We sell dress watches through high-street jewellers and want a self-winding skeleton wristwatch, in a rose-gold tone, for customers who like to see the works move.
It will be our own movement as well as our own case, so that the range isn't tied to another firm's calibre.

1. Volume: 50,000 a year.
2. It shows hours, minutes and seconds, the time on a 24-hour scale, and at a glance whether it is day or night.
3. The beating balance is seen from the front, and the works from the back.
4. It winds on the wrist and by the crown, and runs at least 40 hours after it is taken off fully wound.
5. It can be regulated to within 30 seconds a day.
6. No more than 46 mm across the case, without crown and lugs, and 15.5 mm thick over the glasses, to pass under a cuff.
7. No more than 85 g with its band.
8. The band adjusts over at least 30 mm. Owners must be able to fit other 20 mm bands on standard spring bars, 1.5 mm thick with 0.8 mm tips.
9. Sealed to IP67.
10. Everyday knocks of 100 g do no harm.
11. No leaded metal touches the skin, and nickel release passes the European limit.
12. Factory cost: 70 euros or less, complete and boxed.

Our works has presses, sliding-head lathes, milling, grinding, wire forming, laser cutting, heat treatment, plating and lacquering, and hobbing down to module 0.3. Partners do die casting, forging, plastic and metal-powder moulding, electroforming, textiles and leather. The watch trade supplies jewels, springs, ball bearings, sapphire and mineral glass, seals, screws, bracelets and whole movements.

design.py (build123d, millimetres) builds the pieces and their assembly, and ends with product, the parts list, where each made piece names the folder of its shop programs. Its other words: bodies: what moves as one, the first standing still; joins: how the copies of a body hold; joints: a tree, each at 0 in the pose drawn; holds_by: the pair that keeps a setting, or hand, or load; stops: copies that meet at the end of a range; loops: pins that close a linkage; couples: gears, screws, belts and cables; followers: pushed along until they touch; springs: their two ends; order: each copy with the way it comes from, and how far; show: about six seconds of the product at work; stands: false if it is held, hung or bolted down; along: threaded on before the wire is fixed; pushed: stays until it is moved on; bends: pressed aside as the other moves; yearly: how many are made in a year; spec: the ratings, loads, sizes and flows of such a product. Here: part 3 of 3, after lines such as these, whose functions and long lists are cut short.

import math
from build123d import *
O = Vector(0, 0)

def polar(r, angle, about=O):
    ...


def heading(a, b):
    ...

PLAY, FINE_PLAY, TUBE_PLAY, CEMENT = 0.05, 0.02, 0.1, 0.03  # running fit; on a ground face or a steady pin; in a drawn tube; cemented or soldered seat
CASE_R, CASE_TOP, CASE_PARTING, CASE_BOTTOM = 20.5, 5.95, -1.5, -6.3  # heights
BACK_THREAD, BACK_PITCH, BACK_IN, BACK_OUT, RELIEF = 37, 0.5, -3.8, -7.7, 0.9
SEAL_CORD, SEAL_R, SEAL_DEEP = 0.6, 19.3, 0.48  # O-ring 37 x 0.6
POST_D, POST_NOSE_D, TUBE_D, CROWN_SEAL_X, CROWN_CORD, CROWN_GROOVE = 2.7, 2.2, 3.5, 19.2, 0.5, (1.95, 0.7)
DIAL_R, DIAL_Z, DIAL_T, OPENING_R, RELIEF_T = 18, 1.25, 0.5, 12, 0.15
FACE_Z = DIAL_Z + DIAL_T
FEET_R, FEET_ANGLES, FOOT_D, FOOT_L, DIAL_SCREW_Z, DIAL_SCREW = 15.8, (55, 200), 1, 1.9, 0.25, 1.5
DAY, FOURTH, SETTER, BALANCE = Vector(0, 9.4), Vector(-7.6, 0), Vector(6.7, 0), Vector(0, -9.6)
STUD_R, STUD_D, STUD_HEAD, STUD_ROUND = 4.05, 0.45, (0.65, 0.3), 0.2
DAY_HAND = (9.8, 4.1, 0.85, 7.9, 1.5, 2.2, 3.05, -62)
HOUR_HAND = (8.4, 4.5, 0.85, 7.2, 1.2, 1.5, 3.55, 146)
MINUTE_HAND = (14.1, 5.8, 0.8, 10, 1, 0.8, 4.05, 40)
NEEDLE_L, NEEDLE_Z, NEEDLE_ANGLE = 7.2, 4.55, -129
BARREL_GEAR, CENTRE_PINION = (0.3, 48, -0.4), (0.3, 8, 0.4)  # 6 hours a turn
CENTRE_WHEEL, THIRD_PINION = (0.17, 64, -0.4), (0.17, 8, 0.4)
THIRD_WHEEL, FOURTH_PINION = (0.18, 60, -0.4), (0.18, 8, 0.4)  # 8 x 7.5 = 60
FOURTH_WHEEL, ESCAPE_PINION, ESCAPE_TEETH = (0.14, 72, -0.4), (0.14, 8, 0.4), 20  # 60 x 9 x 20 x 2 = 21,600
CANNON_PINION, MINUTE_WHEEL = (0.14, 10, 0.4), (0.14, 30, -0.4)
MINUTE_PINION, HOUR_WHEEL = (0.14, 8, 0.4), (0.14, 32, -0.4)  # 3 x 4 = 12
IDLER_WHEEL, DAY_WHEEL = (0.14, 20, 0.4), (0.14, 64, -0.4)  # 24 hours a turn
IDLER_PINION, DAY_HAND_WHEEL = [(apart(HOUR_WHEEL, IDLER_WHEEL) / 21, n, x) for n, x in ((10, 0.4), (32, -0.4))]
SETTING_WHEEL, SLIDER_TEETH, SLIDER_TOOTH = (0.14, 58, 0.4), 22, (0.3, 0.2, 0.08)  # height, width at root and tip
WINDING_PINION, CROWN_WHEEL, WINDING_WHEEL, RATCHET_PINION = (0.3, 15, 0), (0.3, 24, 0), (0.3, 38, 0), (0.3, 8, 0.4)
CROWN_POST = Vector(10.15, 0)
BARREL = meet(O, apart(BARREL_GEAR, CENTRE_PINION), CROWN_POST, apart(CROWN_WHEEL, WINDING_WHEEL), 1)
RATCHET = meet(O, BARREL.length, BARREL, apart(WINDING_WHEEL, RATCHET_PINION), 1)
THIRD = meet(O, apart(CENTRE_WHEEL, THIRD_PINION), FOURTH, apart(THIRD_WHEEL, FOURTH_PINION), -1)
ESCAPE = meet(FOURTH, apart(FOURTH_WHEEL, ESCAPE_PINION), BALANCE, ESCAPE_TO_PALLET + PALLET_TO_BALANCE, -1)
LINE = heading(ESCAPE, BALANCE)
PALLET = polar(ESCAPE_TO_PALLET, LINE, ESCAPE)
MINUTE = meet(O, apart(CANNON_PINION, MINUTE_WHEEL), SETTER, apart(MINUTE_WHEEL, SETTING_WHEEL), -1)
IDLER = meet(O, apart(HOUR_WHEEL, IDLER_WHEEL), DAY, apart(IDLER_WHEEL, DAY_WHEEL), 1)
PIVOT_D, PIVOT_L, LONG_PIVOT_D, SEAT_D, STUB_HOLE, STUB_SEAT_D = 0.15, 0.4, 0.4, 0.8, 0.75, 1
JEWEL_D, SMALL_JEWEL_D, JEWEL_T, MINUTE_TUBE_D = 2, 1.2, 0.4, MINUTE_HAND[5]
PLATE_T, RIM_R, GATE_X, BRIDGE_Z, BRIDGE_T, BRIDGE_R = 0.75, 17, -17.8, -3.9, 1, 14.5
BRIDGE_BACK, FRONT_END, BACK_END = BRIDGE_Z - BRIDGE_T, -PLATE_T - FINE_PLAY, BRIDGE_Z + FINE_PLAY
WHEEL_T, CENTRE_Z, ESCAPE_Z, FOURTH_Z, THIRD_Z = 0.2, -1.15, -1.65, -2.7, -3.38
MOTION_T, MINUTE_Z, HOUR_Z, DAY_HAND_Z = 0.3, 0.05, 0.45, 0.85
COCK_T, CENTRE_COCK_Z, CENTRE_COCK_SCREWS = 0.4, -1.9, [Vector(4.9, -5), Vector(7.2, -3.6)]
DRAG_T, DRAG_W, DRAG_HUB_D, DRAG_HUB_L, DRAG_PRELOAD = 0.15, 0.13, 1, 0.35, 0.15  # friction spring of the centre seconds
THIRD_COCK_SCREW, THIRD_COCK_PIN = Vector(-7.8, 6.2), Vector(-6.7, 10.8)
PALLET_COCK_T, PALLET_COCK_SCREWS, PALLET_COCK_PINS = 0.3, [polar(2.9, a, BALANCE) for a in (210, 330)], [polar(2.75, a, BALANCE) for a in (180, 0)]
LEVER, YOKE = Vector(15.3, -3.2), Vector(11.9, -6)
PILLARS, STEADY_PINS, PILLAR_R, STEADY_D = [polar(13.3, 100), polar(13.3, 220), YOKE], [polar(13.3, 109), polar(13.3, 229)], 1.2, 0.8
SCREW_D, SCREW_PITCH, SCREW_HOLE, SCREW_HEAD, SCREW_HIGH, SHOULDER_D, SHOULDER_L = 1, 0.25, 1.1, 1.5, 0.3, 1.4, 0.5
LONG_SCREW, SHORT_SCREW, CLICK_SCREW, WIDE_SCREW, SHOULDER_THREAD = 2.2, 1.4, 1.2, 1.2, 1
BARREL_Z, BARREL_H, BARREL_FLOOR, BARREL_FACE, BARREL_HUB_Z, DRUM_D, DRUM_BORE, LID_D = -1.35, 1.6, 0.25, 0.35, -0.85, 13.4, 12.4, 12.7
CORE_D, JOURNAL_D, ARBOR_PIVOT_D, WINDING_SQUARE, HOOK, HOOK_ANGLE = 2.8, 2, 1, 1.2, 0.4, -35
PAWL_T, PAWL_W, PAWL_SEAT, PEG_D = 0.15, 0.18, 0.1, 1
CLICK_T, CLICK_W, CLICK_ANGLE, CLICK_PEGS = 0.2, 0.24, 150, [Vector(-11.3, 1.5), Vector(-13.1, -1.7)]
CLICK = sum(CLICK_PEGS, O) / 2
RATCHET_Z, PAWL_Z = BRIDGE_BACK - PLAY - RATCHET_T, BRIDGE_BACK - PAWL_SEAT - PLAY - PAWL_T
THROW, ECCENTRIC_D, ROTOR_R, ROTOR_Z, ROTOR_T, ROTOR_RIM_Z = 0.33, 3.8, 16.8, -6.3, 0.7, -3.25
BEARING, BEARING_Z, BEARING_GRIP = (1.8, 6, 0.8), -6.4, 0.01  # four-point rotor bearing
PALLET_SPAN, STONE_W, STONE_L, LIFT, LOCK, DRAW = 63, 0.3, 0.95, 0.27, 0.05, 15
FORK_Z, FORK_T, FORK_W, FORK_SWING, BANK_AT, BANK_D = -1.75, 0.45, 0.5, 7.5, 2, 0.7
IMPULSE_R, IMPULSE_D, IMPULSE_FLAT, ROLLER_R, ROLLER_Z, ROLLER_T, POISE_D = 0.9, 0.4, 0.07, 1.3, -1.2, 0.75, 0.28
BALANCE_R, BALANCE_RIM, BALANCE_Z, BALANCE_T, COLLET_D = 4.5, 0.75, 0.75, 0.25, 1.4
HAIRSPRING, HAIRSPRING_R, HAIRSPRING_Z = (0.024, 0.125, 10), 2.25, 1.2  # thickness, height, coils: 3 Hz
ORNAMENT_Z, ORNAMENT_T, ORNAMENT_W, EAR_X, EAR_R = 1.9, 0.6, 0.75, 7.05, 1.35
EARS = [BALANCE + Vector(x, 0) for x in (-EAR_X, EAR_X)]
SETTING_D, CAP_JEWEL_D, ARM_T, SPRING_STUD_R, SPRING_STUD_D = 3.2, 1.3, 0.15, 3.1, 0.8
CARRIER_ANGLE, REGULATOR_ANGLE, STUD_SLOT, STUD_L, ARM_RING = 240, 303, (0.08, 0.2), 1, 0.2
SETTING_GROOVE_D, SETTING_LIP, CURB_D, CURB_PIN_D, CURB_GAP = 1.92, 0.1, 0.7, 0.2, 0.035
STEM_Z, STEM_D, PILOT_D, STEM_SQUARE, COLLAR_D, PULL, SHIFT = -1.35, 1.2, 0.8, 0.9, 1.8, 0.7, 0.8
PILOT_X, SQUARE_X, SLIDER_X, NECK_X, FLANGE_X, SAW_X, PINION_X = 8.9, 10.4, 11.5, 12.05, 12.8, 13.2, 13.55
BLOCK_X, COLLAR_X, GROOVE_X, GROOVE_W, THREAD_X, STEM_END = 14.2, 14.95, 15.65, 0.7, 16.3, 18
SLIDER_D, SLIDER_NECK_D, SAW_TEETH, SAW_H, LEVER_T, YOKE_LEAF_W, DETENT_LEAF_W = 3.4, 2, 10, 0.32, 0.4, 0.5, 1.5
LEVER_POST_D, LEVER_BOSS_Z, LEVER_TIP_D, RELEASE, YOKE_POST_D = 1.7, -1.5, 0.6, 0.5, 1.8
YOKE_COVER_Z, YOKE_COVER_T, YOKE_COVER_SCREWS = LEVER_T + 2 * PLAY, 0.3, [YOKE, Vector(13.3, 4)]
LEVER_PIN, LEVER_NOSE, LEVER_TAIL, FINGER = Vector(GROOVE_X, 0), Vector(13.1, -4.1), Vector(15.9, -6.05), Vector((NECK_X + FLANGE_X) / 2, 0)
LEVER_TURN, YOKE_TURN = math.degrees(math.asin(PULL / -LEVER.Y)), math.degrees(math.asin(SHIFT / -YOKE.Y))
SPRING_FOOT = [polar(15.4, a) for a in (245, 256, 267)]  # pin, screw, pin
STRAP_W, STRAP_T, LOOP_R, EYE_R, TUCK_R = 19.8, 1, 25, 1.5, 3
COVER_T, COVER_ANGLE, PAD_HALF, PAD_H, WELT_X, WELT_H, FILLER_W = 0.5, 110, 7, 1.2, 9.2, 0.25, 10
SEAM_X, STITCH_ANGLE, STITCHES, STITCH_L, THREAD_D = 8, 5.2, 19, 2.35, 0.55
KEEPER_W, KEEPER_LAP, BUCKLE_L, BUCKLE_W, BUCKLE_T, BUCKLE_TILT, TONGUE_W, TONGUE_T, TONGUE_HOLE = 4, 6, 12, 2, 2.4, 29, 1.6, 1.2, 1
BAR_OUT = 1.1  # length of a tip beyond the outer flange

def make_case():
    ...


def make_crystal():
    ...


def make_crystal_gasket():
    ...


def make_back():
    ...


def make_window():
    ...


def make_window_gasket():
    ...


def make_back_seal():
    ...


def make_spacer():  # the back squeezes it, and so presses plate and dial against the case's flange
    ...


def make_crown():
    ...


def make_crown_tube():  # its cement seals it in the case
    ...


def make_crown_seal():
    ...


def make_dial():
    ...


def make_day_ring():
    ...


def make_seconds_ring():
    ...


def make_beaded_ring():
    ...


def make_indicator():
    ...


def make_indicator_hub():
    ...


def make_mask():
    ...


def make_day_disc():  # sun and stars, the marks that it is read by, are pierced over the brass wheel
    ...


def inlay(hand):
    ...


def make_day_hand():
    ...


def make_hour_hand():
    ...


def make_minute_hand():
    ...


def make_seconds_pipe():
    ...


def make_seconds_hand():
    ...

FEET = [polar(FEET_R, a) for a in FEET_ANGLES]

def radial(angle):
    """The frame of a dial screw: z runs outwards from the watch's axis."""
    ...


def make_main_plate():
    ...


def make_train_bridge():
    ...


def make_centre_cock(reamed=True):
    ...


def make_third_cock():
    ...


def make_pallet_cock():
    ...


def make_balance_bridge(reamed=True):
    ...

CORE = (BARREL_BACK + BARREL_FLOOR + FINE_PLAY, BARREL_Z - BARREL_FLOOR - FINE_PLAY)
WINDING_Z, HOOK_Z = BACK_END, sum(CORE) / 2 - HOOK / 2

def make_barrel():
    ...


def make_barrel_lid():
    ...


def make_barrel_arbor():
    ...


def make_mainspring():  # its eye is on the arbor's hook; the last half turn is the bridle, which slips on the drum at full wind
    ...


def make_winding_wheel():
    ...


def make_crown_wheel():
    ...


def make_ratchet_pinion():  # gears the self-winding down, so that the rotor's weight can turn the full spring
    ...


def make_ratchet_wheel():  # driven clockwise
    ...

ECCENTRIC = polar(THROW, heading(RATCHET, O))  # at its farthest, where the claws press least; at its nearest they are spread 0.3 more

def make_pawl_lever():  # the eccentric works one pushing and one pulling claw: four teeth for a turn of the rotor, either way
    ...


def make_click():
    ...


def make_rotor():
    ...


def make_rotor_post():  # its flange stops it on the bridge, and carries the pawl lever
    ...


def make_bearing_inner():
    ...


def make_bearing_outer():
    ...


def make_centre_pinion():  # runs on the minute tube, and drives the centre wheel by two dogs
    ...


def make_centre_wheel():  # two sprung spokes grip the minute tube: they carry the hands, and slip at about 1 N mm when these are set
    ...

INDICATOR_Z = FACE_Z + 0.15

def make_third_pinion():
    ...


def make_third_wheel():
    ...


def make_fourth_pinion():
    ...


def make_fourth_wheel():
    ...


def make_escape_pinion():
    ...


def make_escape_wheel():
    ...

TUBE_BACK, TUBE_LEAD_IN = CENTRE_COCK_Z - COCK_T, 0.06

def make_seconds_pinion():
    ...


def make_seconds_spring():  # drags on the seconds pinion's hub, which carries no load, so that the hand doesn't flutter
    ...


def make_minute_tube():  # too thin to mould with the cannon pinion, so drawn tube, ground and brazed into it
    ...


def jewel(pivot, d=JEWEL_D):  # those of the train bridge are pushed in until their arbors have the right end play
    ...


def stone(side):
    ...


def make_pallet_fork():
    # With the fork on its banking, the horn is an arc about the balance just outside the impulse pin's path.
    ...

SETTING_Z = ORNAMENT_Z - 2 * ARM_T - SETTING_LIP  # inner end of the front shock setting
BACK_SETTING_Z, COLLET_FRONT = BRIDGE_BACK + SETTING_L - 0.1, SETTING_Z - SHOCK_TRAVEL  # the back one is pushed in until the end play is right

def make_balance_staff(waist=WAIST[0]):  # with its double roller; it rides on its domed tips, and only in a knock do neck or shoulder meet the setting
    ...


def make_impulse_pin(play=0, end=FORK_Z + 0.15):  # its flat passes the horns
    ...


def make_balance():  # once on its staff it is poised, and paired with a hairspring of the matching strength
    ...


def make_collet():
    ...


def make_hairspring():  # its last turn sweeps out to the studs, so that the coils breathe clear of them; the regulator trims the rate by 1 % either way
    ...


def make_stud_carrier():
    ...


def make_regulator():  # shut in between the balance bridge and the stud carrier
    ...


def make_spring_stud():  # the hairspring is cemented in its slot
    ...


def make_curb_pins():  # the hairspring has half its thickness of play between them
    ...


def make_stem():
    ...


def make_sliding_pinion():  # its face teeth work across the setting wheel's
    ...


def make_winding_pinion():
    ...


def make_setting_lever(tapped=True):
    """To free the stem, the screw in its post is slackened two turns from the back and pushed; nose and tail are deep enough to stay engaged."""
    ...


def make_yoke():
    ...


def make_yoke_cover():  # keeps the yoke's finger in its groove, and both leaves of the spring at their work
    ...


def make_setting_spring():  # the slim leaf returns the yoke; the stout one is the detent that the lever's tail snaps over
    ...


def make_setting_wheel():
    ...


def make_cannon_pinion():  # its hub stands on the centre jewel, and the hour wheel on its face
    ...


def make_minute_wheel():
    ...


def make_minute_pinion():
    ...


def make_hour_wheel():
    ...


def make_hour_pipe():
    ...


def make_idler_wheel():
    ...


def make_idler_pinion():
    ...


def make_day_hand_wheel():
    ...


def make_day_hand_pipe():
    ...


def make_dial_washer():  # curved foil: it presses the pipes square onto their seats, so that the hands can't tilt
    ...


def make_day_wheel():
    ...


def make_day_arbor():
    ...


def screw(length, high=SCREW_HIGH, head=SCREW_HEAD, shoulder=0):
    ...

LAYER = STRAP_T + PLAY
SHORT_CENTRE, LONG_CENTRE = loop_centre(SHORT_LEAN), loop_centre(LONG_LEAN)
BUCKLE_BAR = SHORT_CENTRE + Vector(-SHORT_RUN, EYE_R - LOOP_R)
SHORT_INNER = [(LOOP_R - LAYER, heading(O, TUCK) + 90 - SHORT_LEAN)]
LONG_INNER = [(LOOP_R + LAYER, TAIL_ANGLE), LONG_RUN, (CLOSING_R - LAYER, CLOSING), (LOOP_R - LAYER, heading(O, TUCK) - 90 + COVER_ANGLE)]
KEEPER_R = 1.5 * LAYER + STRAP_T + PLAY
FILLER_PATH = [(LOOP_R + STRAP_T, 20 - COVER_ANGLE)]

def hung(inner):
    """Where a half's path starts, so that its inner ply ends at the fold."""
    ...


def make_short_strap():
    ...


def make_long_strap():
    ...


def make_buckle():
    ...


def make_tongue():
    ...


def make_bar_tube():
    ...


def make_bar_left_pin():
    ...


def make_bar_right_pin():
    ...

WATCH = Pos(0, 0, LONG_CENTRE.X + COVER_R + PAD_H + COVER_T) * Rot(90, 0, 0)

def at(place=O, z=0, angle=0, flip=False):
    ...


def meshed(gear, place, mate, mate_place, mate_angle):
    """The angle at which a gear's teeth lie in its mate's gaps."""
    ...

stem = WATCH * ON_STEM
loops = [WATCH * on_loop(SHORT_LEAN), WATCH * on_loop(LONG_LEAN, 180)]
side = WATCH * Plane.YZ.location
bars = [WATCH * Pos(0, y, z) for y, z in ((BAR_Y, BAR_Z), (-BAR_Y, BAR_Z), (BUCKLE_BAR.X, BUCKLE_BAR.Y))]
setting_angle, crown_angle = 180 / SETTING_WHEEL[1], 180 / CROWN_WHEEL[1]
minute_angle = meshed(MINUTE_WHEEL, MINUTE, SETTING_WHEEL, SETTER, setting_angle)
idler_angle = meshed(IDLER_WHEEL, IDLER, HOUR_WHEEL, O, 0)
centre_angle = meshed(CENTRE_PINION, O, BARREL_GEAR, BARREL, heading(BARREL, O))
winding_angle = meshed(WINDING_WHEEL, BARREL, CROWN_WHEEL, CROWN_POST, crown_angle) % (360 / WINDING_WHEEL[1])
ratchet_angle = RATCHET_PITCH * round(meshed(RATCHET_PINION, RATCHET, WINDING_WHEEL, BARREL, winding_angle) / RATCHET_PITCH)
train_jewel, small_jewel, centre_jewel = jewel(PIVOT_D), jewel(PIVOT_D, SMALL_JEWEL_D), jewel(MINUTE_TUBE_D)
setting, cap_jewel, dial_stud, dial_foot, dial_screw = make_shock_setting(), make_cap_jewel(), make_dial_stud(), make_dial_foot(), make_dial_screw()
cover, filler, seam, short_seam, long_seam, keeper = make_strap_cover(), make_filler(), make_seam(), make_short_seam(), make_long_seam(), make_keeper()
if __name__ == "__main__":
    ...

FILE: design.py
    long_screw, short_screw, wide_screw = screw(LONG_SCREW, high=0.4), screw(SHORT_SCREW), screw(WIDE_SCREW, high=0.25, head=2.4)
    shoulder_screw = screw(SHOULDER_THREAD, high=0.25, head=2.2, shoulder=SHOULDER_L)
    settings = [at(BALANCE, SETTING_Z), at(BALANCE, BACK_SETTING_Z, flip=True)]
    halves = [loops[0] * hung(SHORT_INNER), loops[1] * hung(LONG_INNER)]

    assembly = Compound(children=[
        WATCH * make_case(),  # Case-1
        WATCH * make_crystal(),  # Crystal-1
        WATCH * make_crystal_gasket(),  # Crystal gasket-1
        WATCH * make_back(),  # Back-1
        WATCH * make_window(),  # Window-1
        WATCH * make_window_gasket(),  # Window gasket-1

        at(z=CASE_BOTTOM + SEAL_DEEP / 2) * make_back_seal(),  # Back seal-1
        WATCH * make_spacer(),  # Spacer-1
        stem * make_crown(),  # Crown-1
        stem * make_crown_tube(),  # Crown tube-1
        stem * Pos(0, 0, CROWN_SEAL_X) * make_crown_seal(),  # Crown seal-1
        WATCH * make_dial(),  # Dial-1
        *[at(p, DIAL_Z) * dial_foot for p in FEET],  # Dial foot
        *[WATCH * radial(a) * Pos(0, 0, FEET_R + FOOT_D / 2) * dial_screw for a in FEET_ANGLES],  # Dial screw
        at(DAY, FACE_Z) * make_day_ring(),  # Day ring-1
        at(FOURTH, FACE_Z) * make_seconds_ring(),  # Seconds ring-1
        at(FOURTH, FACE_Z) * make_beaded_ring(),  # Beaded ring-1
        *[at(polar(STUD_R, a, FOURTH), FACE_Z) * dial_stud for a in range(0, 360, 90)],  # Dial stud
        at(FOURTH, INDICATOR_Z) * make_indicator(),  # Indicator-1
        at(FOURTH, INDICATOR_Z) * make_indicator_hub(),  # Indicator hub-1
        at(DAY, FACE_Z - MOTION_T) * make_mask(),  # Mask-1
        at(DAY, HOUR_Z + MOTION_T) * make_day_disc(),  # Day disc-1
        at(O, *DAY_HAND[6:]) * make_day_hand(),  # Day hand-1

        at(O, *DAY_HAND[6:]) * inlay(DAY_HAND),  # Day inlay-1
        at(O, *HOUR_HAND[6:]) * make_hour_hand(),  # Hour hand-1
        at(O, *HOUR_HAND[6:]) * inlay(HOUR_HAND),  # Hour inlay-1
        at(O, *MINUTE_HAND[6:]) * make_minute_hand(),  # Minute hand-1
        at(O, *MINUTE_HAND[6:]) * inlay(MINUTE_HAND),  # Minute inlay-1
        at(O, NEEDLE_Z, NEEDLE_ANGLE) * make_seconds_hand(),  # Seconds hand-1
        at(O, NEEDLE_Z) * make_seconds_pipe(),  # Seconds pipe-1
        WATCH * make_main_plate(),  # Main plate-1
        WATCH * make_train_bridge(),  # Train bridge-1
        WATCH * make_centre_cock(),  # Centre cock-1
        WATCH * make_third_cock(),  # Third cock-1
        WATCH * make_pallet_cock(),  # Pallet cock-1
        at(BALANCE, ORNAMENT_Z) * make_balance_bridge(),  # Balance bridge-1
        at(BARREL, 0, heading(BARREL, O)) * make_barrel(),  # Barrel-1
        at(BARREL) * make_barrel_lid(),  # Barrel lid-1
        at(BARREL, 0, winding_angle) * make_barrel_arbor(),  # Barrel arbor-1
        at(BARREL, 0, winding_angle) * make_mainspring(),  # Mainspring-1
        at(BARREL, 0, winding_angle) * make_winding_wheel(),  # Winding wheel-1
        at(CROWN_POST, 0, crown_angle) * make_crown_wheel(),  # Crown wheel-1
        at(RATCHET, 0, ratchet_angle) * make_ratchet_pinion(),  # Ratchet pinion-1
        at(RATCHET, 0, ratchet_angle) * make_ratchet_wheel(),  # Ratchet wheel-1
        WATCH * make_pawl_lever(),  # Pawl lever-1
        WATCH * make_click(),  # Click-1
        WATCH * make_rotor(),  # Rotor-1
        WATCH * make_rotor_post(),  # Rotor post-1
        WATCH * make_bearing_inner(),  # Bearing inner ring-1
        WATCH * make_bearing_outer(),  # Bearing outer ring-1
        at(O, 0, centre_angle) * make_centre_pinion(),  # Centre pinion-1
        at(O, 0, centre_angle) * make_centre_wheel(),  # Centre wheel-1
        at(THIRD, 0, meshed(THIRD_PINION, THIRD, CENTRE_WHEEL, O, centre_angle)) * make_third_pinion(),  # Third pinion-1
        at(THIRD) * make_third_wheel(),  # Third wheel-1
        at(FOURTH, 0, meshed(FOURTH_PINION, FOURTH, THIRD_WHEEL, THIRD, 0)) * make_fourth_pinion(),  # Fourth pinion-1
        at(FOURTH) * make_fourth_wheel(),  # Fourth wheel-1
        at(ESCAPE, 0, meshed(ESCAPE_PINION, ESCAPE, FOURTH_WHEEL, FOURTH, 0)) * make_escape_pinion(),  # Escape pinion-1
        at(ESCAPE, 0, LINE - PALLET_SPAN / 2 - 1.3) * make_escape_wheel(),  # Escape wheel-1
        at(O, 0, meshed(FOURTH_PINION, O, THIRD_WHEEL, THIRD, 0)) * make_seconds_pinion(),  # Seconds pinion-1
        WATCH * make_seconds_spring(),  # Seconds spring-1
        WATCH * make_minute_tube(),  # Minute tube-1
        *[at(p, z) * train_jewel for p, z in [(ESCAPE, -PLATE_T), *[(p, BRIDGE_Z - JEWEL_T) for p in (THIRD, FOURTH, ESCAPE, PALLET)]]],  # Jewel
        at(FOURTH, -PLATE_T) * jewel(LONG_PIVOT_D),  # Fourth jewel-1
        *[at(p, z) * small_jewel for p, z in ((THIRD, 0), (PALLET, PALLET_COCK_T - JEWEL_T))],  # Small jewel
        *[at(O, z) * centre_jewel for z in (-PLATE_T, CENTRE_COCK_Z - COCK_T)],  # Centre jewel
        at(PALLET, 0, LINE) * make_pallet_fork(),  # Pallet fork-1
        at(PALLET, 0, LINE) * stone(-1),  # Entry stone-1
        at(PALLET, 0, LINE) * stone(1),  # Exit stone-1
        at(BALANCE, 0, LINE) * make_balance_staff(),  # Balance staff-1
        at(polar(-IMPULSE_R, LINE, BALANCE), 0, LINE) * make_impulse_pin(),  # Impulse pin-1
        at(BALANCE, 0, 40) * make_balance(),  # Balance-1
        at(BALANCE) * make_collet(),  # Collet-1
        at(BALANCE, 0, CARRIER_ANGLE - 6) * make_hairspring(),  # Hairspring-1
        at(BALANCE, SETTING_Z + SETTING_LIP, CARRIER_ANGLE) * make_stud_carrier(),  # Stud carrier-1
        at(BALANCE, ORNAMENT_Z - ARM_T, REGULATOR_ANGLE) * make_regulator(),  # Regulator-1
        at(polar(SPRING_STUD_R, CARRIER_ANGLE, BALANCE), 0, CARRIER_ANGLE) * make_spring_stud(),  # Spring stud-1
        at(polar(SPRING_STUD_R, REGULATOR_ANGLE, BALANCE), 0, REGULATOR_ANGLE) * make_curb_pins(),  # Curb pins-1
        *[place * setting for place in settings],  # Shock setting
        *[place * cap_jewel for place in settings],  # Cap jewel
        stem * make_stem(),  # Stem-1
        stem * make_sliding_pinion(),  # Sliding pinion-1
        stem * make_winding_pinion(),  # Winding pinion-1
        WATCH * make_setting_lever(),  # Setting lever-1
        WATCH * make_yoke(),  # Yoke-1
        WATCH * make_yoke_cover(),  # Yoke cover-1
        WATCH * make_setting_spring(),  # Setting spring-1
        at(SETTER, 0, setting_angle) * make_setting_wheel(),  # Setting wheel-1
        at(O, 0, meshed(CANNON_PINION, O, MINUTE_WHEEL, MINUTE, minute_angle)) * make_cannon_pinion(),  # Cannon pinion-1
        at(MINUTE, 0, minute_angle) * make_minute_wheel(),  # Minute wheel-1
        at(MINUTE, 0, meshed(MINUTE_PINION, MINUTE, HOUR_WHEEL, O, 0)) * make_minute_pinion(),  # Minute pinion-1
        WATCH * make_hour_wheel(),  # Hour wheel-1
        WATCH * make_hour_pipe(),  # Hour pipe-1
        at(IDLER, 0, idler_angle) * make_idler_wheel(),  # Idler wheel-1
        at(IDLER, 0, meshed(IDLER_PINION, IDLER, DAY_HAND_WHEEL, O, 0)) * make_idler_pinion(),  # Idler pinion-1
        WATCH * make_day_hand_wheel(),  # Day hand wheel-1
        WATCH * make_day_hand_pipe(),  # Day hand pipe-1
        at(O, DAY_HAND_Z + MOTION_T) * make_dial_washer(),  # Dial washer-1
        at(DAY, 0, meshed(DAY_WHEEL, DAY, IDLER_WHEEL, IDLER, idler_angle)) * make_day_wheel(),  # Day wheel-1
        at(DAY) * make_day_arbor(),  # Day arbor-1
        *[at(p, ORNAMENT_Z + ORNAMENT_T, a) * long_screw for p, a in zip(EARS, (60, -55))],  # Blued screw
        *[at(p, BRIDGE_BACK, flip=True) * long_screw for p in PILLARS],  # Blued screw
        *[at(p, z, flip=True) * long_screw for p, z in zip(CENTRE_COCK_SCREWS, (TUBE_BACK, TUBE_BACK - DRAG_T))],  # Blued screw
        *[at(p, PALLET_COCK_T) * short_screw for p in PALLET_COCK_SCREWS],  # Screw
        at(THIRD_COCK_SCREW, COCK_T) * short_screw,  # Screw
        at(SPRING_FOOT[1], LEVER_T) * short_screw,  # Screw
        *[at(p, YOKE_COVER_Z + YOKE_COVER_T) * short_screw for p in YOKE_COVER_SCREWS],  # Screw
        at(CLICK, BRIDGE_BACK - CLICK_T, flip=True) * screw(CLICK_SCREW),  # Click screw-1
        *[at(p, z + SHOULDER_L) * shoulder_screw for p, z in ((SETTER, 0), (CROWN_POST, BRIDGE_Z))],  # Shoulder screw
        *[at(p, z, flip=True) * wide_screw for p, z in ((O, BEARING_Z), (LEVER, LEVER_BOSS_Z - PLAY))],  # Wide screw
        halves[0] * make_short_strap(),  # Short strap-1
        halves[1] * make_long_strap(),  # Long strap-1
        *[halves[0] * Pos(0, 0, z) * short_seam for z in (-SEAM_X, SEAM_X)],  # Short seam
        *[halves[1] * Pos(0, 0, z) * long_seam for z in (-SEAM_X, SEAM_X)],  # Long seam
        *[loop * Rot(0, 0, -COVER_ANGLE / 2) * Rot(-90, 0, 0) * cover for loop in loops],  # Strap cover
        *[loop * Rot(0, 0, -10) * Pos(0, FILLER_PATH[0][0]) * filler for loop in loops],  # Filler
        *[loop * Pos(0, 0, z) * Rot(0, 0, -1.5) * seam for loop in loops for z in (-SEAM_X, SEAM_X)],  # Seam
        *[side * Pos(SHORT_CENTRE) * Rot(0, 0, a) * Pos(x, KEEPER_R - LOOP_R - LAYER / 2, KEEPER_LAP / 2) * Rot(0, 90, 0) * Rot(180, 0, 0) * keeper for a, x in ((0, -3), (14, 0))],  # Keeper
        side * Pos(BUCKLE_BAR) * Rot(0, 0, 180 + BUCKLE_TILT) * Rot(90, 0, 0) * make_buckle(),  # Buckle-1
        side * Pos(BUCKLE_BAR) * make_tongue(),  # Tongue-1
        *[bar * make_bar_tube() for bar in bars],  # Spring bar
        *[bar * make_bar_left_pin() for bar in bars],  # Spring bar left pin
        *[bar * make_bar_right_pin() for bar in bars],  # Spring bar right pin
    ])


def made(material, finish, *names, **more):
    return {name: {"folder": name.lower().replace(" ", "_"), "material": material, "finish": finish, **more} for name in names}


def bought(name, sold_as, material, finish, **more):
    return {name: {"bought": sold_as, "material": material, "finish": finish, **more}}


def thread(male, d, pitch, a, b):
    return [{"male": male, "d": d, "pitch": pitch, "from": [0, 0, a], "to": [0, 0, b]}]


ROSE, COPPER, GOLD, CREAM, TAN, RUBY = "#e8ab88 metal", "#c98352 metal", "#d4a53c metal", "#efe6d2 paint", "#ad4c1c leather", "#b0135a plastic"
THREAD, BAR_NAME, BEARING_NAME = "#c2661f fabric", "watch spring bar 20 x 1.5, double flange, stainless", "four-point ball bearing for watch rotors, 1.8 x 6 x 0.8"
PIECES = {
    **made("zinc", ROSE, "Case", threads=thread(False, BACK_THREAD, BACK_PITCH, CASE_BOTTOM + SEAL_DEEP, BACK_IN)),
    **made("zinc", ROSE, "Buckle"),
    **made("zinc", "#b5a578 metal", "Main plate"),
    **made("stainless steel 304", "stainless steel", "Back", threads=thread(True, BACK_THREAD, BACK_PITCH, CASE_BOTTOM + RELIEF, BACK_IN)),
    **made("stainless steel 304", "stainless steel", "Rotor", "Minute tube", "Cannon pinion"),
    **made("TPE", "white plastic", "Spacer"),

    **made("brass C260", ROSE, "Crown", threads=thread(False, STEM_D, SCREW_PITCH, THREAD_X, STEM_END)),  # free of lead, as it touches the skin
    **made("brass C360", ROSE, "Crown tube", "Day arbor", "Hour pipe", "Day hand pipe", "Seconds pipe"),
    **made("brass C360", "brass", "Barrel", "Rotor post"),
    **made("brass C260", ROSE, "Day hand", "Hour hand", "Minute hand", "Seconds hand", "Tongue"),
    **made("brass C260", CREAM, "Dial", "Indicator hub"),
    **made("brass C260", COPPER, "Day ring", "Seconds ring", "Beaded ring", "Dial stud", "Indicator", "Mask"),
    **made("brass C260", "#0b3157 paint", "Day disc"),
    **made("brass C260", GOLD, "Balance bridge", "Balance", "Day hand wheel"),
    **made("brass C260", "nickel", "Train bridge", "Centre cock", "Third cock", "Pallet cock"),
    **made("brass C260", "brass", "Barrel lid", "Third wheel", "Fourth wheel", "Collet", "Minute wheel", "Hour wheel", "Day wheel", "Dial foot"),
    **made("phosphor bronze", "bronze", "Seconds spring", flexible=True),
    **made("nickel silver", "#7d8085 metal", "Setting wheel", "Idler wheel", "Winding wheel", "Crown wheel"),
    **made("stainless spring steel 301", "steel", "Escape wheel", "Yoke cover"),
    **made("spring steel", "steel", "Ratchet wheel"),
    **made("stainless spring steel 301", "steel", "Stud carrier", "Regulator", flexible=True),
    **made("spring steel", "steel", "Pawl lever", "Click", "Setting spring", "Centre wheel", flexible=True),
    **made("stainless steel 420", "steel", "Barrel arbor", "Centre pinion", "Third pinion", "Fourth pinion", "Escape pinion", "Seconds pinion", "Pallet fork", "Balance staff",
           "Sliding pinion", "Winding pinion", "Setting lever", "Yoke", "Minute pinion", "Idler pinion", "Ratchet pinion", "Spring stud"),
    **made("stainless steel 420", "steel", "Stem", threads=thread(True, STEM_D, SCREW_PITCH, THREAD_X + SCREW_PITCH, STEM_END)),
    **made("leather", TAN, "Short strap", "Long strap", inside="#e6b79c leather"),
    **made("leather", TAN, "Strap cover", "Keeper"),
    **made("felt", "grey felt", "Filler"),
    **bought("Seam", "waxed polyester thread 0.55", "fabric", THREAD),
    **bought("Short seam", "waxed polyester thread 0.55, for the short half", "fabric", THREAD),
    **bought("Long seam", "waxed polyester thread 0.55, for the long half", "fabric", THREAD),
    **bought("Crystal", "toughened mineral watch glass 35.6 x 1.2", "glass", "clear"),
    **bought("Window", "toughened mineral watch glass 24 x 0.8", "glass", "clear"),
    **bought("Crystal gasket", "watch glass I-gasket 35.5 x 36.4 x 0.85, polyester elastomer 63 Shore D", "TPE", "#e8c0a8 plastic"),
    **bought("Window gasket", "watch glass I-gasket 23.9 x 24.8 x 0.8, polyester elastomer 63 Shore D", "TPE", "white plastic"),
    **bought("Back seal", "O-ring 37 x 0.6", "rubber NBR", "black rubber"),
    **bought("Crown seal", "O-ring 1.9 x 0.5", "rubber NBR", "black rubber"),

    **bought("Day inlay", "luminous hand filler", "resin", "white paint"),
    **bought("Hour inlay", "luminous hand filler, hour hand", "resin", "white paint"),
    **bought("Minute inlay", "luminous hand filler, minute hand", "resin", "white paint"),
    **bought("Mainspring", "automatic watch mainspring 1.0 x 0.14 x 300, with slipping bridle", "spring steel", "steel", flexible=True),
    **bought("Hairspring", "self-compensating watch hairspring 0.125 x 0.024, for 21,600 beats an hour", "Elinvar spring steel", "steel", flexible=True),
    **bought("Dial washer", "watch dial washer 2.3 x 3.0, foil 0.04, curved 0.2 high", "phosphor bronze", "brass", flexible=True),
    **bought("Jewel", "ruby hole jewel 2.0 x 0.17", "ruby", RUBY),
    **bought("Fourth jewel", "ruby hole jewel 2.0 x 0.42", "ruby", RUBY),
    **bought("Small jewel", "ruby hole jewel 1.2 x 0.17", "ruby", RUBY),
    **bought("Centre jewel", "ruby hole jewel 2.0 x 0.82", "ruby", RUBY),
    **bought("Entry stone", "ruby entry pallet stone 0.3", "ruby", RUBY),
    **bought("Exit stone", "ruby exit pallet stone 0.3", "ruby", RUBY),
    **bought("Impulse pin", "ruby impulse pin 0.4, D-shaped", "ruby", RUBY),
    **bought("Curb pins", "watch regulator key with two curb pins, plug 0.7", "nickel silver", "steel"),
    **bought("Shock setting", "balance shock setting 2.0 for 0.08 pivots, two jewels", "stainless steel 304", "stainless steel"),
    **bought("Cap jewel", "balance shock setting 2.0 for 0.08 pivots, two jewels", "ruby", RUBY),
    **bought("Bearing inner ring", BEARING_NAME, "bearing steel 100Cr6", "steel"),
    **bought("Bearing outer ring", BEARING_NAME, "bearing steel 100Cr6", "steel"),
    **bought("Blued screw", f"slotted watch screw M1 x {LONG_SCREW}, blued", "steel C45", "#12356b metal", threads=thread(True, SCREW_D, SCREW_PITCH, 0, -LONG_SCREW)),
    **bought("Screw", f"slotted watch screw M1 x {SHORT_SCREW}", "steel C45", "steel", threads=thread(True, SCREW_D, SCREW_PITCH, 0, -SHORT_SCREW)),
    **bought("Click screw", f"slotted watch screw M1 x {CLICK_SCREW}", "steel C45", "steel", threads=thread(True, SCREW_D, SCREW_PITCH, 0, -CLICK_SCREW)),
    **bought("Wide screw", f"slotted watch screw M1 x {WIDE_SCREW}, head 2.4", "steel C45", "steel", threads=thread(True, SCREW_D, SCREW_PITCH, 0, -WIDE_SCREW)),
    **bought("Dial screw", f"headless slotted watch screw M1 x {DIAL_SCREW}", "steel C45", "steel", threads=thread(True, SCREW_D, SCREW_PITCH, DIAL_SCREW, 0)),
    **bought("Shoulder screw", "slotted watch shoulder screw M1 x 1, shoulder 1.4 x 0.5", "steel C45", "steel",
             threads=thread(True, SCREW_D, SCREW_PITCH, -SHOULDER_L, -SHOULDER_L - SHOULDER_THREAD)),
    **bought("Spring bar", BAR_NAME, "stainless steel 304", "stainless steel"),
    **bought("Spring bar left pin", BAR_NAME, "stainless steel 304", "stainless steel"),
    **bought("Spring bar right pin", BAR_NAME, "stainless steel 304", "stainless steel"),
}


def copies(*names):
    return [name if name[-1].isdigit() else name + "-1" for name in names]


def numbered(name, *numbers):
    return [f"{name}-{n}" for n in numbers]


def point(place, z=0):
    return [round(v, 4) for v in at(place, z).position]


FRONT, BACK, OUT, IN, DOWN = [0, -1, 0], [0, 1, 0], [1, 0, 0], [-1, 0, 0], [0, 0, -1]
BODIES = {
    "frame": ["Case"],
    "stem": ["Stem", "Crown", "Crown seal"], "slider": ["Sliding pinion"], "winding pinion": ["Winding pinion"], "lever": ["Setting lever", "Wide screw-2"], "yoke": ["Yoke"],
    "crown wheel": ["Crown wheel"], "arbor": ["Barrel arbor", "Mainspring", "Winding wheel"], "barrel": ["Barrel", "Barrel lid"],
    "rotor": ["Rotor", "Bearing outer ring"], "pawls": ["Pawl lever"], "ratchet": ["Ratchet pinion", "Ratchet wheel"],
    "centre": ["Centre pinion", "Centre wheel"], "third": ["Third pinion", "Third wheel"], "fourth": ["Fourth pinion", "Fourth wheel", "Indicator hub", "Indicator"],
    "seconds": ["Seconds pinion", "Seconds pipe", "Seconds hand"], "escape": ["Escape pinion", "Escape wheel"], "fork": ["Pallet fork", "Entry stone", "Exit stone"],
    "balance": ["Balance staff", "Impulse pin", "Balance", "Collet", "Hairspring"], "regulator": ["Regulator", "Curb pins"],
    "minutes": ["Minute tube", "Cannon pinion", "Minute hand", "Minute inlay"], "minute wheel": ["Minute pinion", "Minute wheel"], "setting wheel": ["Setting wheel"],
    "hours": ["Hour pipe", "Hour wheel", "Hour hand", "Hour inlay"], "idler": ["Idler pinion", "Idler wheel"],
    "day hand": ["Day hand pipe", "Day hand wheel", "Day hand", "Day inlay"], "day disc": ["Day arbor", "Day wheel", "Day disc"],
}
PRESSED = {
    "Crystal gasket": ["Case", "Crystal"], "Window gasket": ["Back", "Window"],
    "Main plate": ["Jewel-1", "Fourth jewel", "Centre jewel-1"], "Centre cock": ["Centre jewel-2"], "Train bridge": [*numbered("Jewel", 2, 3, 4, 5), "Shock setting-2", "Rotor post"],
    "Shock setting-1": ["Balance bridge"], "Stud carrier": ["Spring stud"], "Regulator": ["Curb pins"], "Rotor": ["Bearing outer ring"],
    "Barrel": ["Barrel lid"], "Third pinion": ["Third wheel"], "Fourth pinion": ["Fourth wheel", "Indicator hub"], "Seconds pipe": ["Seconds pinion", "Seconds hand"],
    "Escape pinion": ["Escape wheel"], "Balance staff": ["Balance", "Collet"], "Minute pinion": ["Minute wheel"], "Idler pinion": ["Idler wheel"],
    "Minute tube": ["Minute hand"], "Hour pipe": ["Hour hand"], "Day hand pipe": ["Day hand"],
}
# Also cemented: the crown and the shoulder screws on their threads, the hairspring in its stud, and the plies of each strap half and keeper to one another
GLUED = {
    "Case": ["Crown tube"], "Third cock": ["Small jewel-1"], "Pallet cock": ["Small jewel-2"], "Ratchet pinion": ["Ratchet wheel"],
    "Dial": ["Day ring", "Seconds ring", "Beaded ring", *numbered("Dial stud", 1, 2, 3, 4)], "Day ring": ["Mask"], "Day wheel": ["Day disc"], "Indicator hub": ["Indicator"],
    "Pallet fork": ["Entry stone", "Exit stone"],  # slid in warm shellac until they lock right
    "Balance staff": ["Impulse pin"], "Hairspring": ["Collet"],
    "Day hand": ["Day inlay"], "Hour hand": ["Hour inlay"], "Minute hand": ["Minute inlay"], "Short strap": ["Filler-1"], "Long strap": ["Filler-2"],
}
CLAMPED, BRAZED = {"Shock setting-1": ["Stud carrier"]}, {"Minute tube": ["Cannon pinion"]}
SOLDERED = {"Hour pipe": ["Hour wheel"], "Day hand pipe": ["Day hand wheel"], "Day arbor": ["Day wheel"], "Dial": ["Dial foot-1", "Dial foot-2"]}
SEWN = {"Strap cover-1": ["Short strap", "Seam-1", "Seam-2"], "Strap cover-2": ["Long strap", "Seam-3", "Seam-4"],
        "Short strap": ["Short seam-1", "Short seam-2", "Keeper-1"], "Long strap": ["Long seam-1", "Long seam-2"]}
# Follower and driver: joint, piece, gear. The barrel drives the train, but the list runs back from the escape wheel, which times it
MESHES = [
    (("crown wheel", "Crown wheel", CROWN_WHEEL), ("winding pinion", "Winding pinion", WINDING_PINION)),
    (("arbor", "Winding wheel", WINDING_WHEEL), ("crown wheel", "Crown wheel", CROWN_WHEEL)),
    (("ratchet", "Ratchet pinion", RATCHET_PINION), ("arbor", "Winding wheel", WINDING_WHEEL)),
    (("fourth", "Fourth wheel", FOURTH_WHEEL), ("escape", "Escape pinion", ESCAPE_PINION)),
    (("third", "Third wheel", THIRD_WHEEL), ("fourth", "Fourth pinion", FOURTH_PINION)),
    (("seconds", "Seconds pinion", FOURTH_PINION), ("third", "Third wheel", THIRD_WHEEL)),
    (("centre", "Centre wheel", CENTRE_WHEEL), ("third", "Third pinion", THIRD_PINION)),
    (("barrel", "Barrel", BARREL_GEAR), ("centre", "Centre pinion", CENTRE_PINION)),
    (("minute wheel", "Minute wheel", MINUTE_WHEEL), ("minutes", "Cannon pinion", CANNON_PINION)),
    (("setting wheel", "Setting wheel", SETTING_WHEEL), ("minute wheel", "Minute wheel", MINUTE_WHEEL)),
    (("hours", "Hour wheel", HOUR_WHEEL), ("minute wheel", "Minute pinion", MINUTE_PINION)),
    (("idler", "Idler wheel", IDLER_WHEEL), ("hours", "Hour wheel", HOUR_WHEEL)),
    (("day hand", "Day hand wheel", DAY_HAND_WHEEL), ("idler", "Idler pinion", IDLER_PINION)),
    (("day disc", "Day wheel", DAY_WHEEL), ("idler", "Idler wheel", IDLER_WHEEL)),
]


def hinge(name, place, axis, z=0, on="frame", **more):
    """Axis BACK turns clockwise, as the wearer sees it."""
    return {"name": name, "type": "hinge", "on": on, "moves": name, "at": point(place, z), "axis": axis, **more}


def put(way, *names, travel=12, **more):
    return {"put": [n if n[0] == "@" else copies(n)[0] for n in names], "from": way, "travel": travel, **more}


def each(way, *names, **more):
    return [put(way, name, **more) for name in names]


def laid(how, *names):
    return [{"put": copies(name), "in_place": how} for name in names]


def group(name, first, *then):
    return {"group": name, "steps": [{"put": [first] if first[0] == "@" else copies(first)}, *then]}


def bar_group(n):
    return group(f"bar {n}", f"Spring bar-{n}", put(IN, f"Spring bar left pin-{n}"), put(OUT, f"Spring bar right pin-{n}"))


def pins_in(*bars):
    return {f"Spring bar {end} pin-{n}": [way * (BAR_OUT + 0.2), 0, 0] for n in bars for end, way in (("left", 1), ("right", -1))}


ORDER = [
    group("centre", "Centre pinion", put(FRONT, "Centre wheel")),
    group("third", "Third pinion", put(BACK, "Third wheel")),
    group("fourth", "Fourth pinion", put(FRONT, "Fourth wheel")),
    group("escape", "Escape pinion", put(FRONT, "Escape wheel")),
    group("fork", "Pallet fork", put(FRONT, "Entry stone", "Exit stone")),
    group("barrel", "Barrel", put(BACK, "Barrel arbor"), *laid("wound", "Mainspring"), put(BACK, "Barrel lid")),
    group("clutch", "Winding pinion", put(IN, "Sliding pinion")),
    group("balance", "Balance staff", *each(FRONT, "Impulse pin", "Balance", "Collet", "Hairspring")),
    group("front setting", "Shock setting-1", put(FRONT, "Cap jewel-1")),
    group("back setting", "Shock setting-2", put(BACK, "Cap jewel-2")),
    group("balance bridge", "Balance bridge", put(FRONT, "@front setting"), *each(BACK, "Regulator", "Stud carrier", "Spring stud", "Curb pins")),
    group("train bridge", "Train bridge", put(FRONT, *numbered("Jewel", 2, 3, 4, 5)), *each(BACK, "@back setting", "Rotor post"),
          *each(FRONT, "Crown wheel", "Shoulder screw-2", "Ratchet pinion"), put(BACK, "Ratchet wheel")),
    group("centre cock", "Centre cock", put(BACK, "Centre jewel-2")),
    group("pallet cock", "Pallet cock", put(FRONT, "Small jewel-2")),
    group("cannon pinion", "Minute tube", put(FRONT, "Cannon pinion")),
    group("minute wheel", "Minute pinion", put(BACK, "Minute wheel")),
    group("hour wheel", "Hour pipe", put(BACK, "Hour wheel")),
    group("idler", "Idler pinion", put(BACK, "Idler wheel")),
    group("day disc", "Day arbor", *each(FRONT, "Day wheel", "Day disc")),
    group("day hand wheel", "Day hand pipe", put(BACK, "Day hand wheel")),
    group("dial", "Dial", put(BACK, "Dial foot-1", "Dial foot-2"), put(FRONT, *numbered("Dial stud", 1, 2, 3, 4)), *each(FRONT, "Day ring", "Seconds ring", "Beaded ring"), put(BACK, "Mask")),
    *[group(hand.lower(), hand, *laid("poured", fill)) for hand, fill in (("Day hand", "Day inlay"), ("Hour hand", "Hour inlay"), ("Minute hand", "Minute inlay"))],
    group("seconds hand", "Seconds pipe", put(FRONT, "Seconds hand")),
    group("indicator", "Indicator hub", put(FRONT, "Indicator")),
    group("bearing", "Bearing inner ring", put(BACK, "Bearing outer ring")),
    group("rotor", "Rotor", put(BACK, "@bearing")),
    group("movement", "Main plate", put(BACK, "Jewel-1", "Fourth jewel", "Centre jewel-1"), put(BACK, "@clutch"),
          *each(FRONT, "Third cock", "Small jewel-1", "Screw-3", "@cannon pinion"),
          *each(BACK, "@centre", "@barrel", "@centre cock", "Seconds spring", "Blued screw-6", "Blued screw-7", "@escape", "@fourth", "@third", "Seconds pinion", "Winding wheel", "@train bridge"),
          put(BACK, *numbered("Blued screw", 3, 4, 5)), *each(BACK, "Click", "Click screw", "Pawl lever"), *each(FRONT, "@fork", "@pallet cock", "Screw-1", "Screw-2"),
          *each(FRONT, "Setting lever", "Yoke", "Setting spring", "Screw-4", "Setting wheel", "Shoulder screw-1", "Yoke cover", "Screw-5", "Screw-6"),
          *each(FRONT, "@minute wheel", "@hour wheel", "@idler", "@day disc", "@day hand wheel", "Dial washer", "@dial"),
          *[put([polar(1, a).X, 0, polar(1, a).Y], f"Dial screw-{k + 1}") for k, a in enumerate(FEET_ANGLES)], *each(FRONT, "@balance", "@balance bridge"),
          put(FRONT, "Blued screw-1", "Blued screw-2"), *each(FRONT, "@indicator", "@day hand", "@hour hand", "@minute hand", "@seconds hand")),
    group("crown", "Crown", *each(IN, "Crown seal", "Stem")),
    group("back", "Back", *each(BACK, "Window gasket", "Window"), put(FRONT, "Back seal")),
    group("head", "Case", put(OUT, "Crown tube"), *each(FRONT, "Crystal gasket", "Crystal"), *each(BACK, "@movement", "Spacer", travel=16),
          put(OUT, "@crown", travel=16, aside={"Setting lever-1": [0, -RELEASE, 0]}), *each(BACK, "Wide screw-2", "@rotor", "Wide screw-1", "@back")),
    *[bar_group(n) for n in (1, 2, 3)],
    group("long strap", "Long strap", *each(DOWN, "Filler-2", "Strap cover-2", travel=30), *laid("threaded", "Seam-3", "Seam-4", "Long seam-1", "Long seam-2")),
    {"put": ["Short strap-1"]}, *each([0, -1, 1], "Filler-1", "Strap cover-1", travel=30), *laid("threaded", "Seam-1", "Seam-2", "Short seam-1", "Short seam-2"),
    *laid("wound", "Keeper-1", "Keeper-2"),
    put(DOWN, "Tongue"), put(OUT, "@bar 3", "@bar 1", travel=25), put(DOWN, "Buckle", aside=pins_in(3)),
    {"put": ["@long strap"], "in_place": "threaded"}, put(OUT, "@bar 2", travel=25),
    put(FRONT, "@head", travel=20, aside=pins_in(1, 2)),
]

SETTING_RATIO = SLIDER_TEETH / CANNON_PINION[1]  # hours to a turn of the pulled crown
product = {
    "name": "Open-dial automatic wristwatch",
    "yearly": 50000,
    "pieces": PIECES,
    "stands": False,
    "bodies": {name: copies(*pieces) for name, pieces in BODIES.items()},
    "joins": [[*copies(a, b), how] for how, table in (("press", PRESSED), ("glue", GLUED), ("clamp", CLAMPED), ("braze", BRAZED), ("solder", SOLDERED), ("sew", SEWN))
              for a, mates in table.items() for b in mates],
    "joints": [
        {"name": "crown", "type": "turn-slide", "on": "frame", "moves": "stem", "at": point(FINGER, STEM_Z), "axis": OUT, "range": [0, PULL], "holds_by": copies("Setting spring", "Setting lever")},
        {"name": "slider", "type": "slide", "on": "stem", "moves": "slider", "at": point(FINGER, STEM_Z), "axis": IN, "range": [0, PULL + SHIFT + PLAY]},
        hinge("winding pinion", Vector(PINION_X, 0), OUT, STEM_Z),
        hinge("lever", LEVER, BACK, range=[0, LEVER_TURN]), hinge("yoke", YOKE, FRONT, range=[0, YOKE_TURN]),
        hinge("crown wheel", CROWN_POST, FRONT, WINDING_Z), hinge("arbor", BARREL, FRONT, BARREL_Z), hinge("barrel", BARREL, FRONT, BARREL_Z),
        hinge("rotor", O, FRONT, ROTOR_Z, holds_by="load"),  # its own weight swings it as the wrist moves
        hinge("pawls", ECCENTRIC, FRONT, PAWL_Z, on="rotor"), hinge("ratchet", RATCHET, FRONT, WINDING_Z),
        *[hinge(name, place, FRONT, FOURTH_Z) for name, place in (("centre", O), ("third", THIRD), ("fourth", FOURTH), ("seconds", O), ("escape", ESCAPE))],
        hinge("fork", PALLET, FRONT, FORK_Z, range=[-FORK_SWING, FORK_SWING]), hinge("balance", BALANCE, FRONT, HAIRSPRING_Z, range=[-300, 300]),
        hinge("regulator", BALANCE, FRONT, SETTING_Z, range=[-42, 42], holds_by=copies("Regulator", "Shock setting-1")),
        hinge("minutes", O, FRONT, CENTRE_Z, on="centre", holds_by=copies("Centre wheel", "Minute tube")),
        *[hinge(name, place, FRONT) for name, place in (("minute wheel", MINUTE), ("setting wheel", SETTER), ("hours", O), ("idler", IDLER), ("day hand", O), ("day disc", DAY))],
    ],
    "stops": [{"joint": "lever", "at": LEVER_TURN, "between": copies("Setting lever", "Main plate")}],
    "couples": [
        {"follows": "slider", "drive": "yoke", "ratio": (PULL + SHIFT) / YOKE_TURN, "between": copies("Sliding pinion", "Yoke")},
        *[{"follows": a[0], "drive": b[0], "ratio": b[2][1] / a[2][1] * (1 if b[0] == "winding pinion" else -1), "between": copies(a[1], b[1])} for a, b in MESHES],
    ],
    "springs": [
        {"copy": "Mainspring-1", "from": ["arbor", point(polar(CORE_D / 2, 0, BARREL), sum(CORE) / 2)], "to": ["barrel", point(polar(DRUM_BORE / 2, 0, BARREL), sum(CORE) / 2)]},
        {"copy": "Hairspring-1", "from": ["balance", point(polar(COLLET_D / 2, CARRIER_ANGLE, BALANCE), HAIRSPRING_Z)],
         "to": ["frame", point(polar(SPRING_STUD_R, CARRIER_ANGLE, BALANCE), HAIRSPRING_Z)]},
    ],
    "followers": [
        {"joint": "lever", "between": copies("Setting lever", "Stem"), "pushed": True},
        {"joint": "winding pinion", "between": copies("Winding pinion", "Sliding pinion"), "pushed": True},
        {"joint": "yoke", "between": copies("Yoke", "Setting lever"), "toward": -1},
        {"joint": "fork", "between": copies("Pallet fork", "Impulse pin"), "pushed": True},
        {"joint": "escape", "between": copies("Escape wheel", "Entry stone", "Exit stone"), "toward": 1, "runs_on": 360 / ESCAPE_TEETH},
    ],
    # The sprung claws straddle the ratchet wheel like a slot; they also turn it, four teeth for a turn of the rotor
    "loops": [{"between": ["pawls", "ratchet"], "type": "slot", "at": point(RATCHET, PAWL_Z + PAWL_T / 2), "axis": FRONT,
               "along": [RATCHET.X - ECCENTRIC.X, 0, RATCHET.Y - ECCENTRIC.Y]}],
    "bends": [copies(a, b) for a, b in (("Setting spring", "Yoke"), ("Setting spring", "Setting lever"), ("Click", "Ratchet wheel"), ("Pawl lever", "Ratchet wheel"),
                                        ("Dial washer", "Dial"), ("Seconds spring", "Seconds pinion"))],
    "order": ORDER,
    "show": [{"move": {"crown.turn": -360}, "seconds": 0.9}, {"move": {"rotor": 360}, "seconds": 0.7},
             *[{"move": {"balance": swing}, "seconds": 0.3} for swing in (-240, 240, -240, 240, -240, 0)], {"move": {"crown.slide": PULL}, "seconds": 0.3},
             {"move": {"minutes": -360 * SETTING_RATIO, "crown.turn": 0}, "seconds": 2}, {"move": {"crown.slide": 0}, "seconds": 0.3}],
    "spec": {"grams": 70, "ip": 67},
}
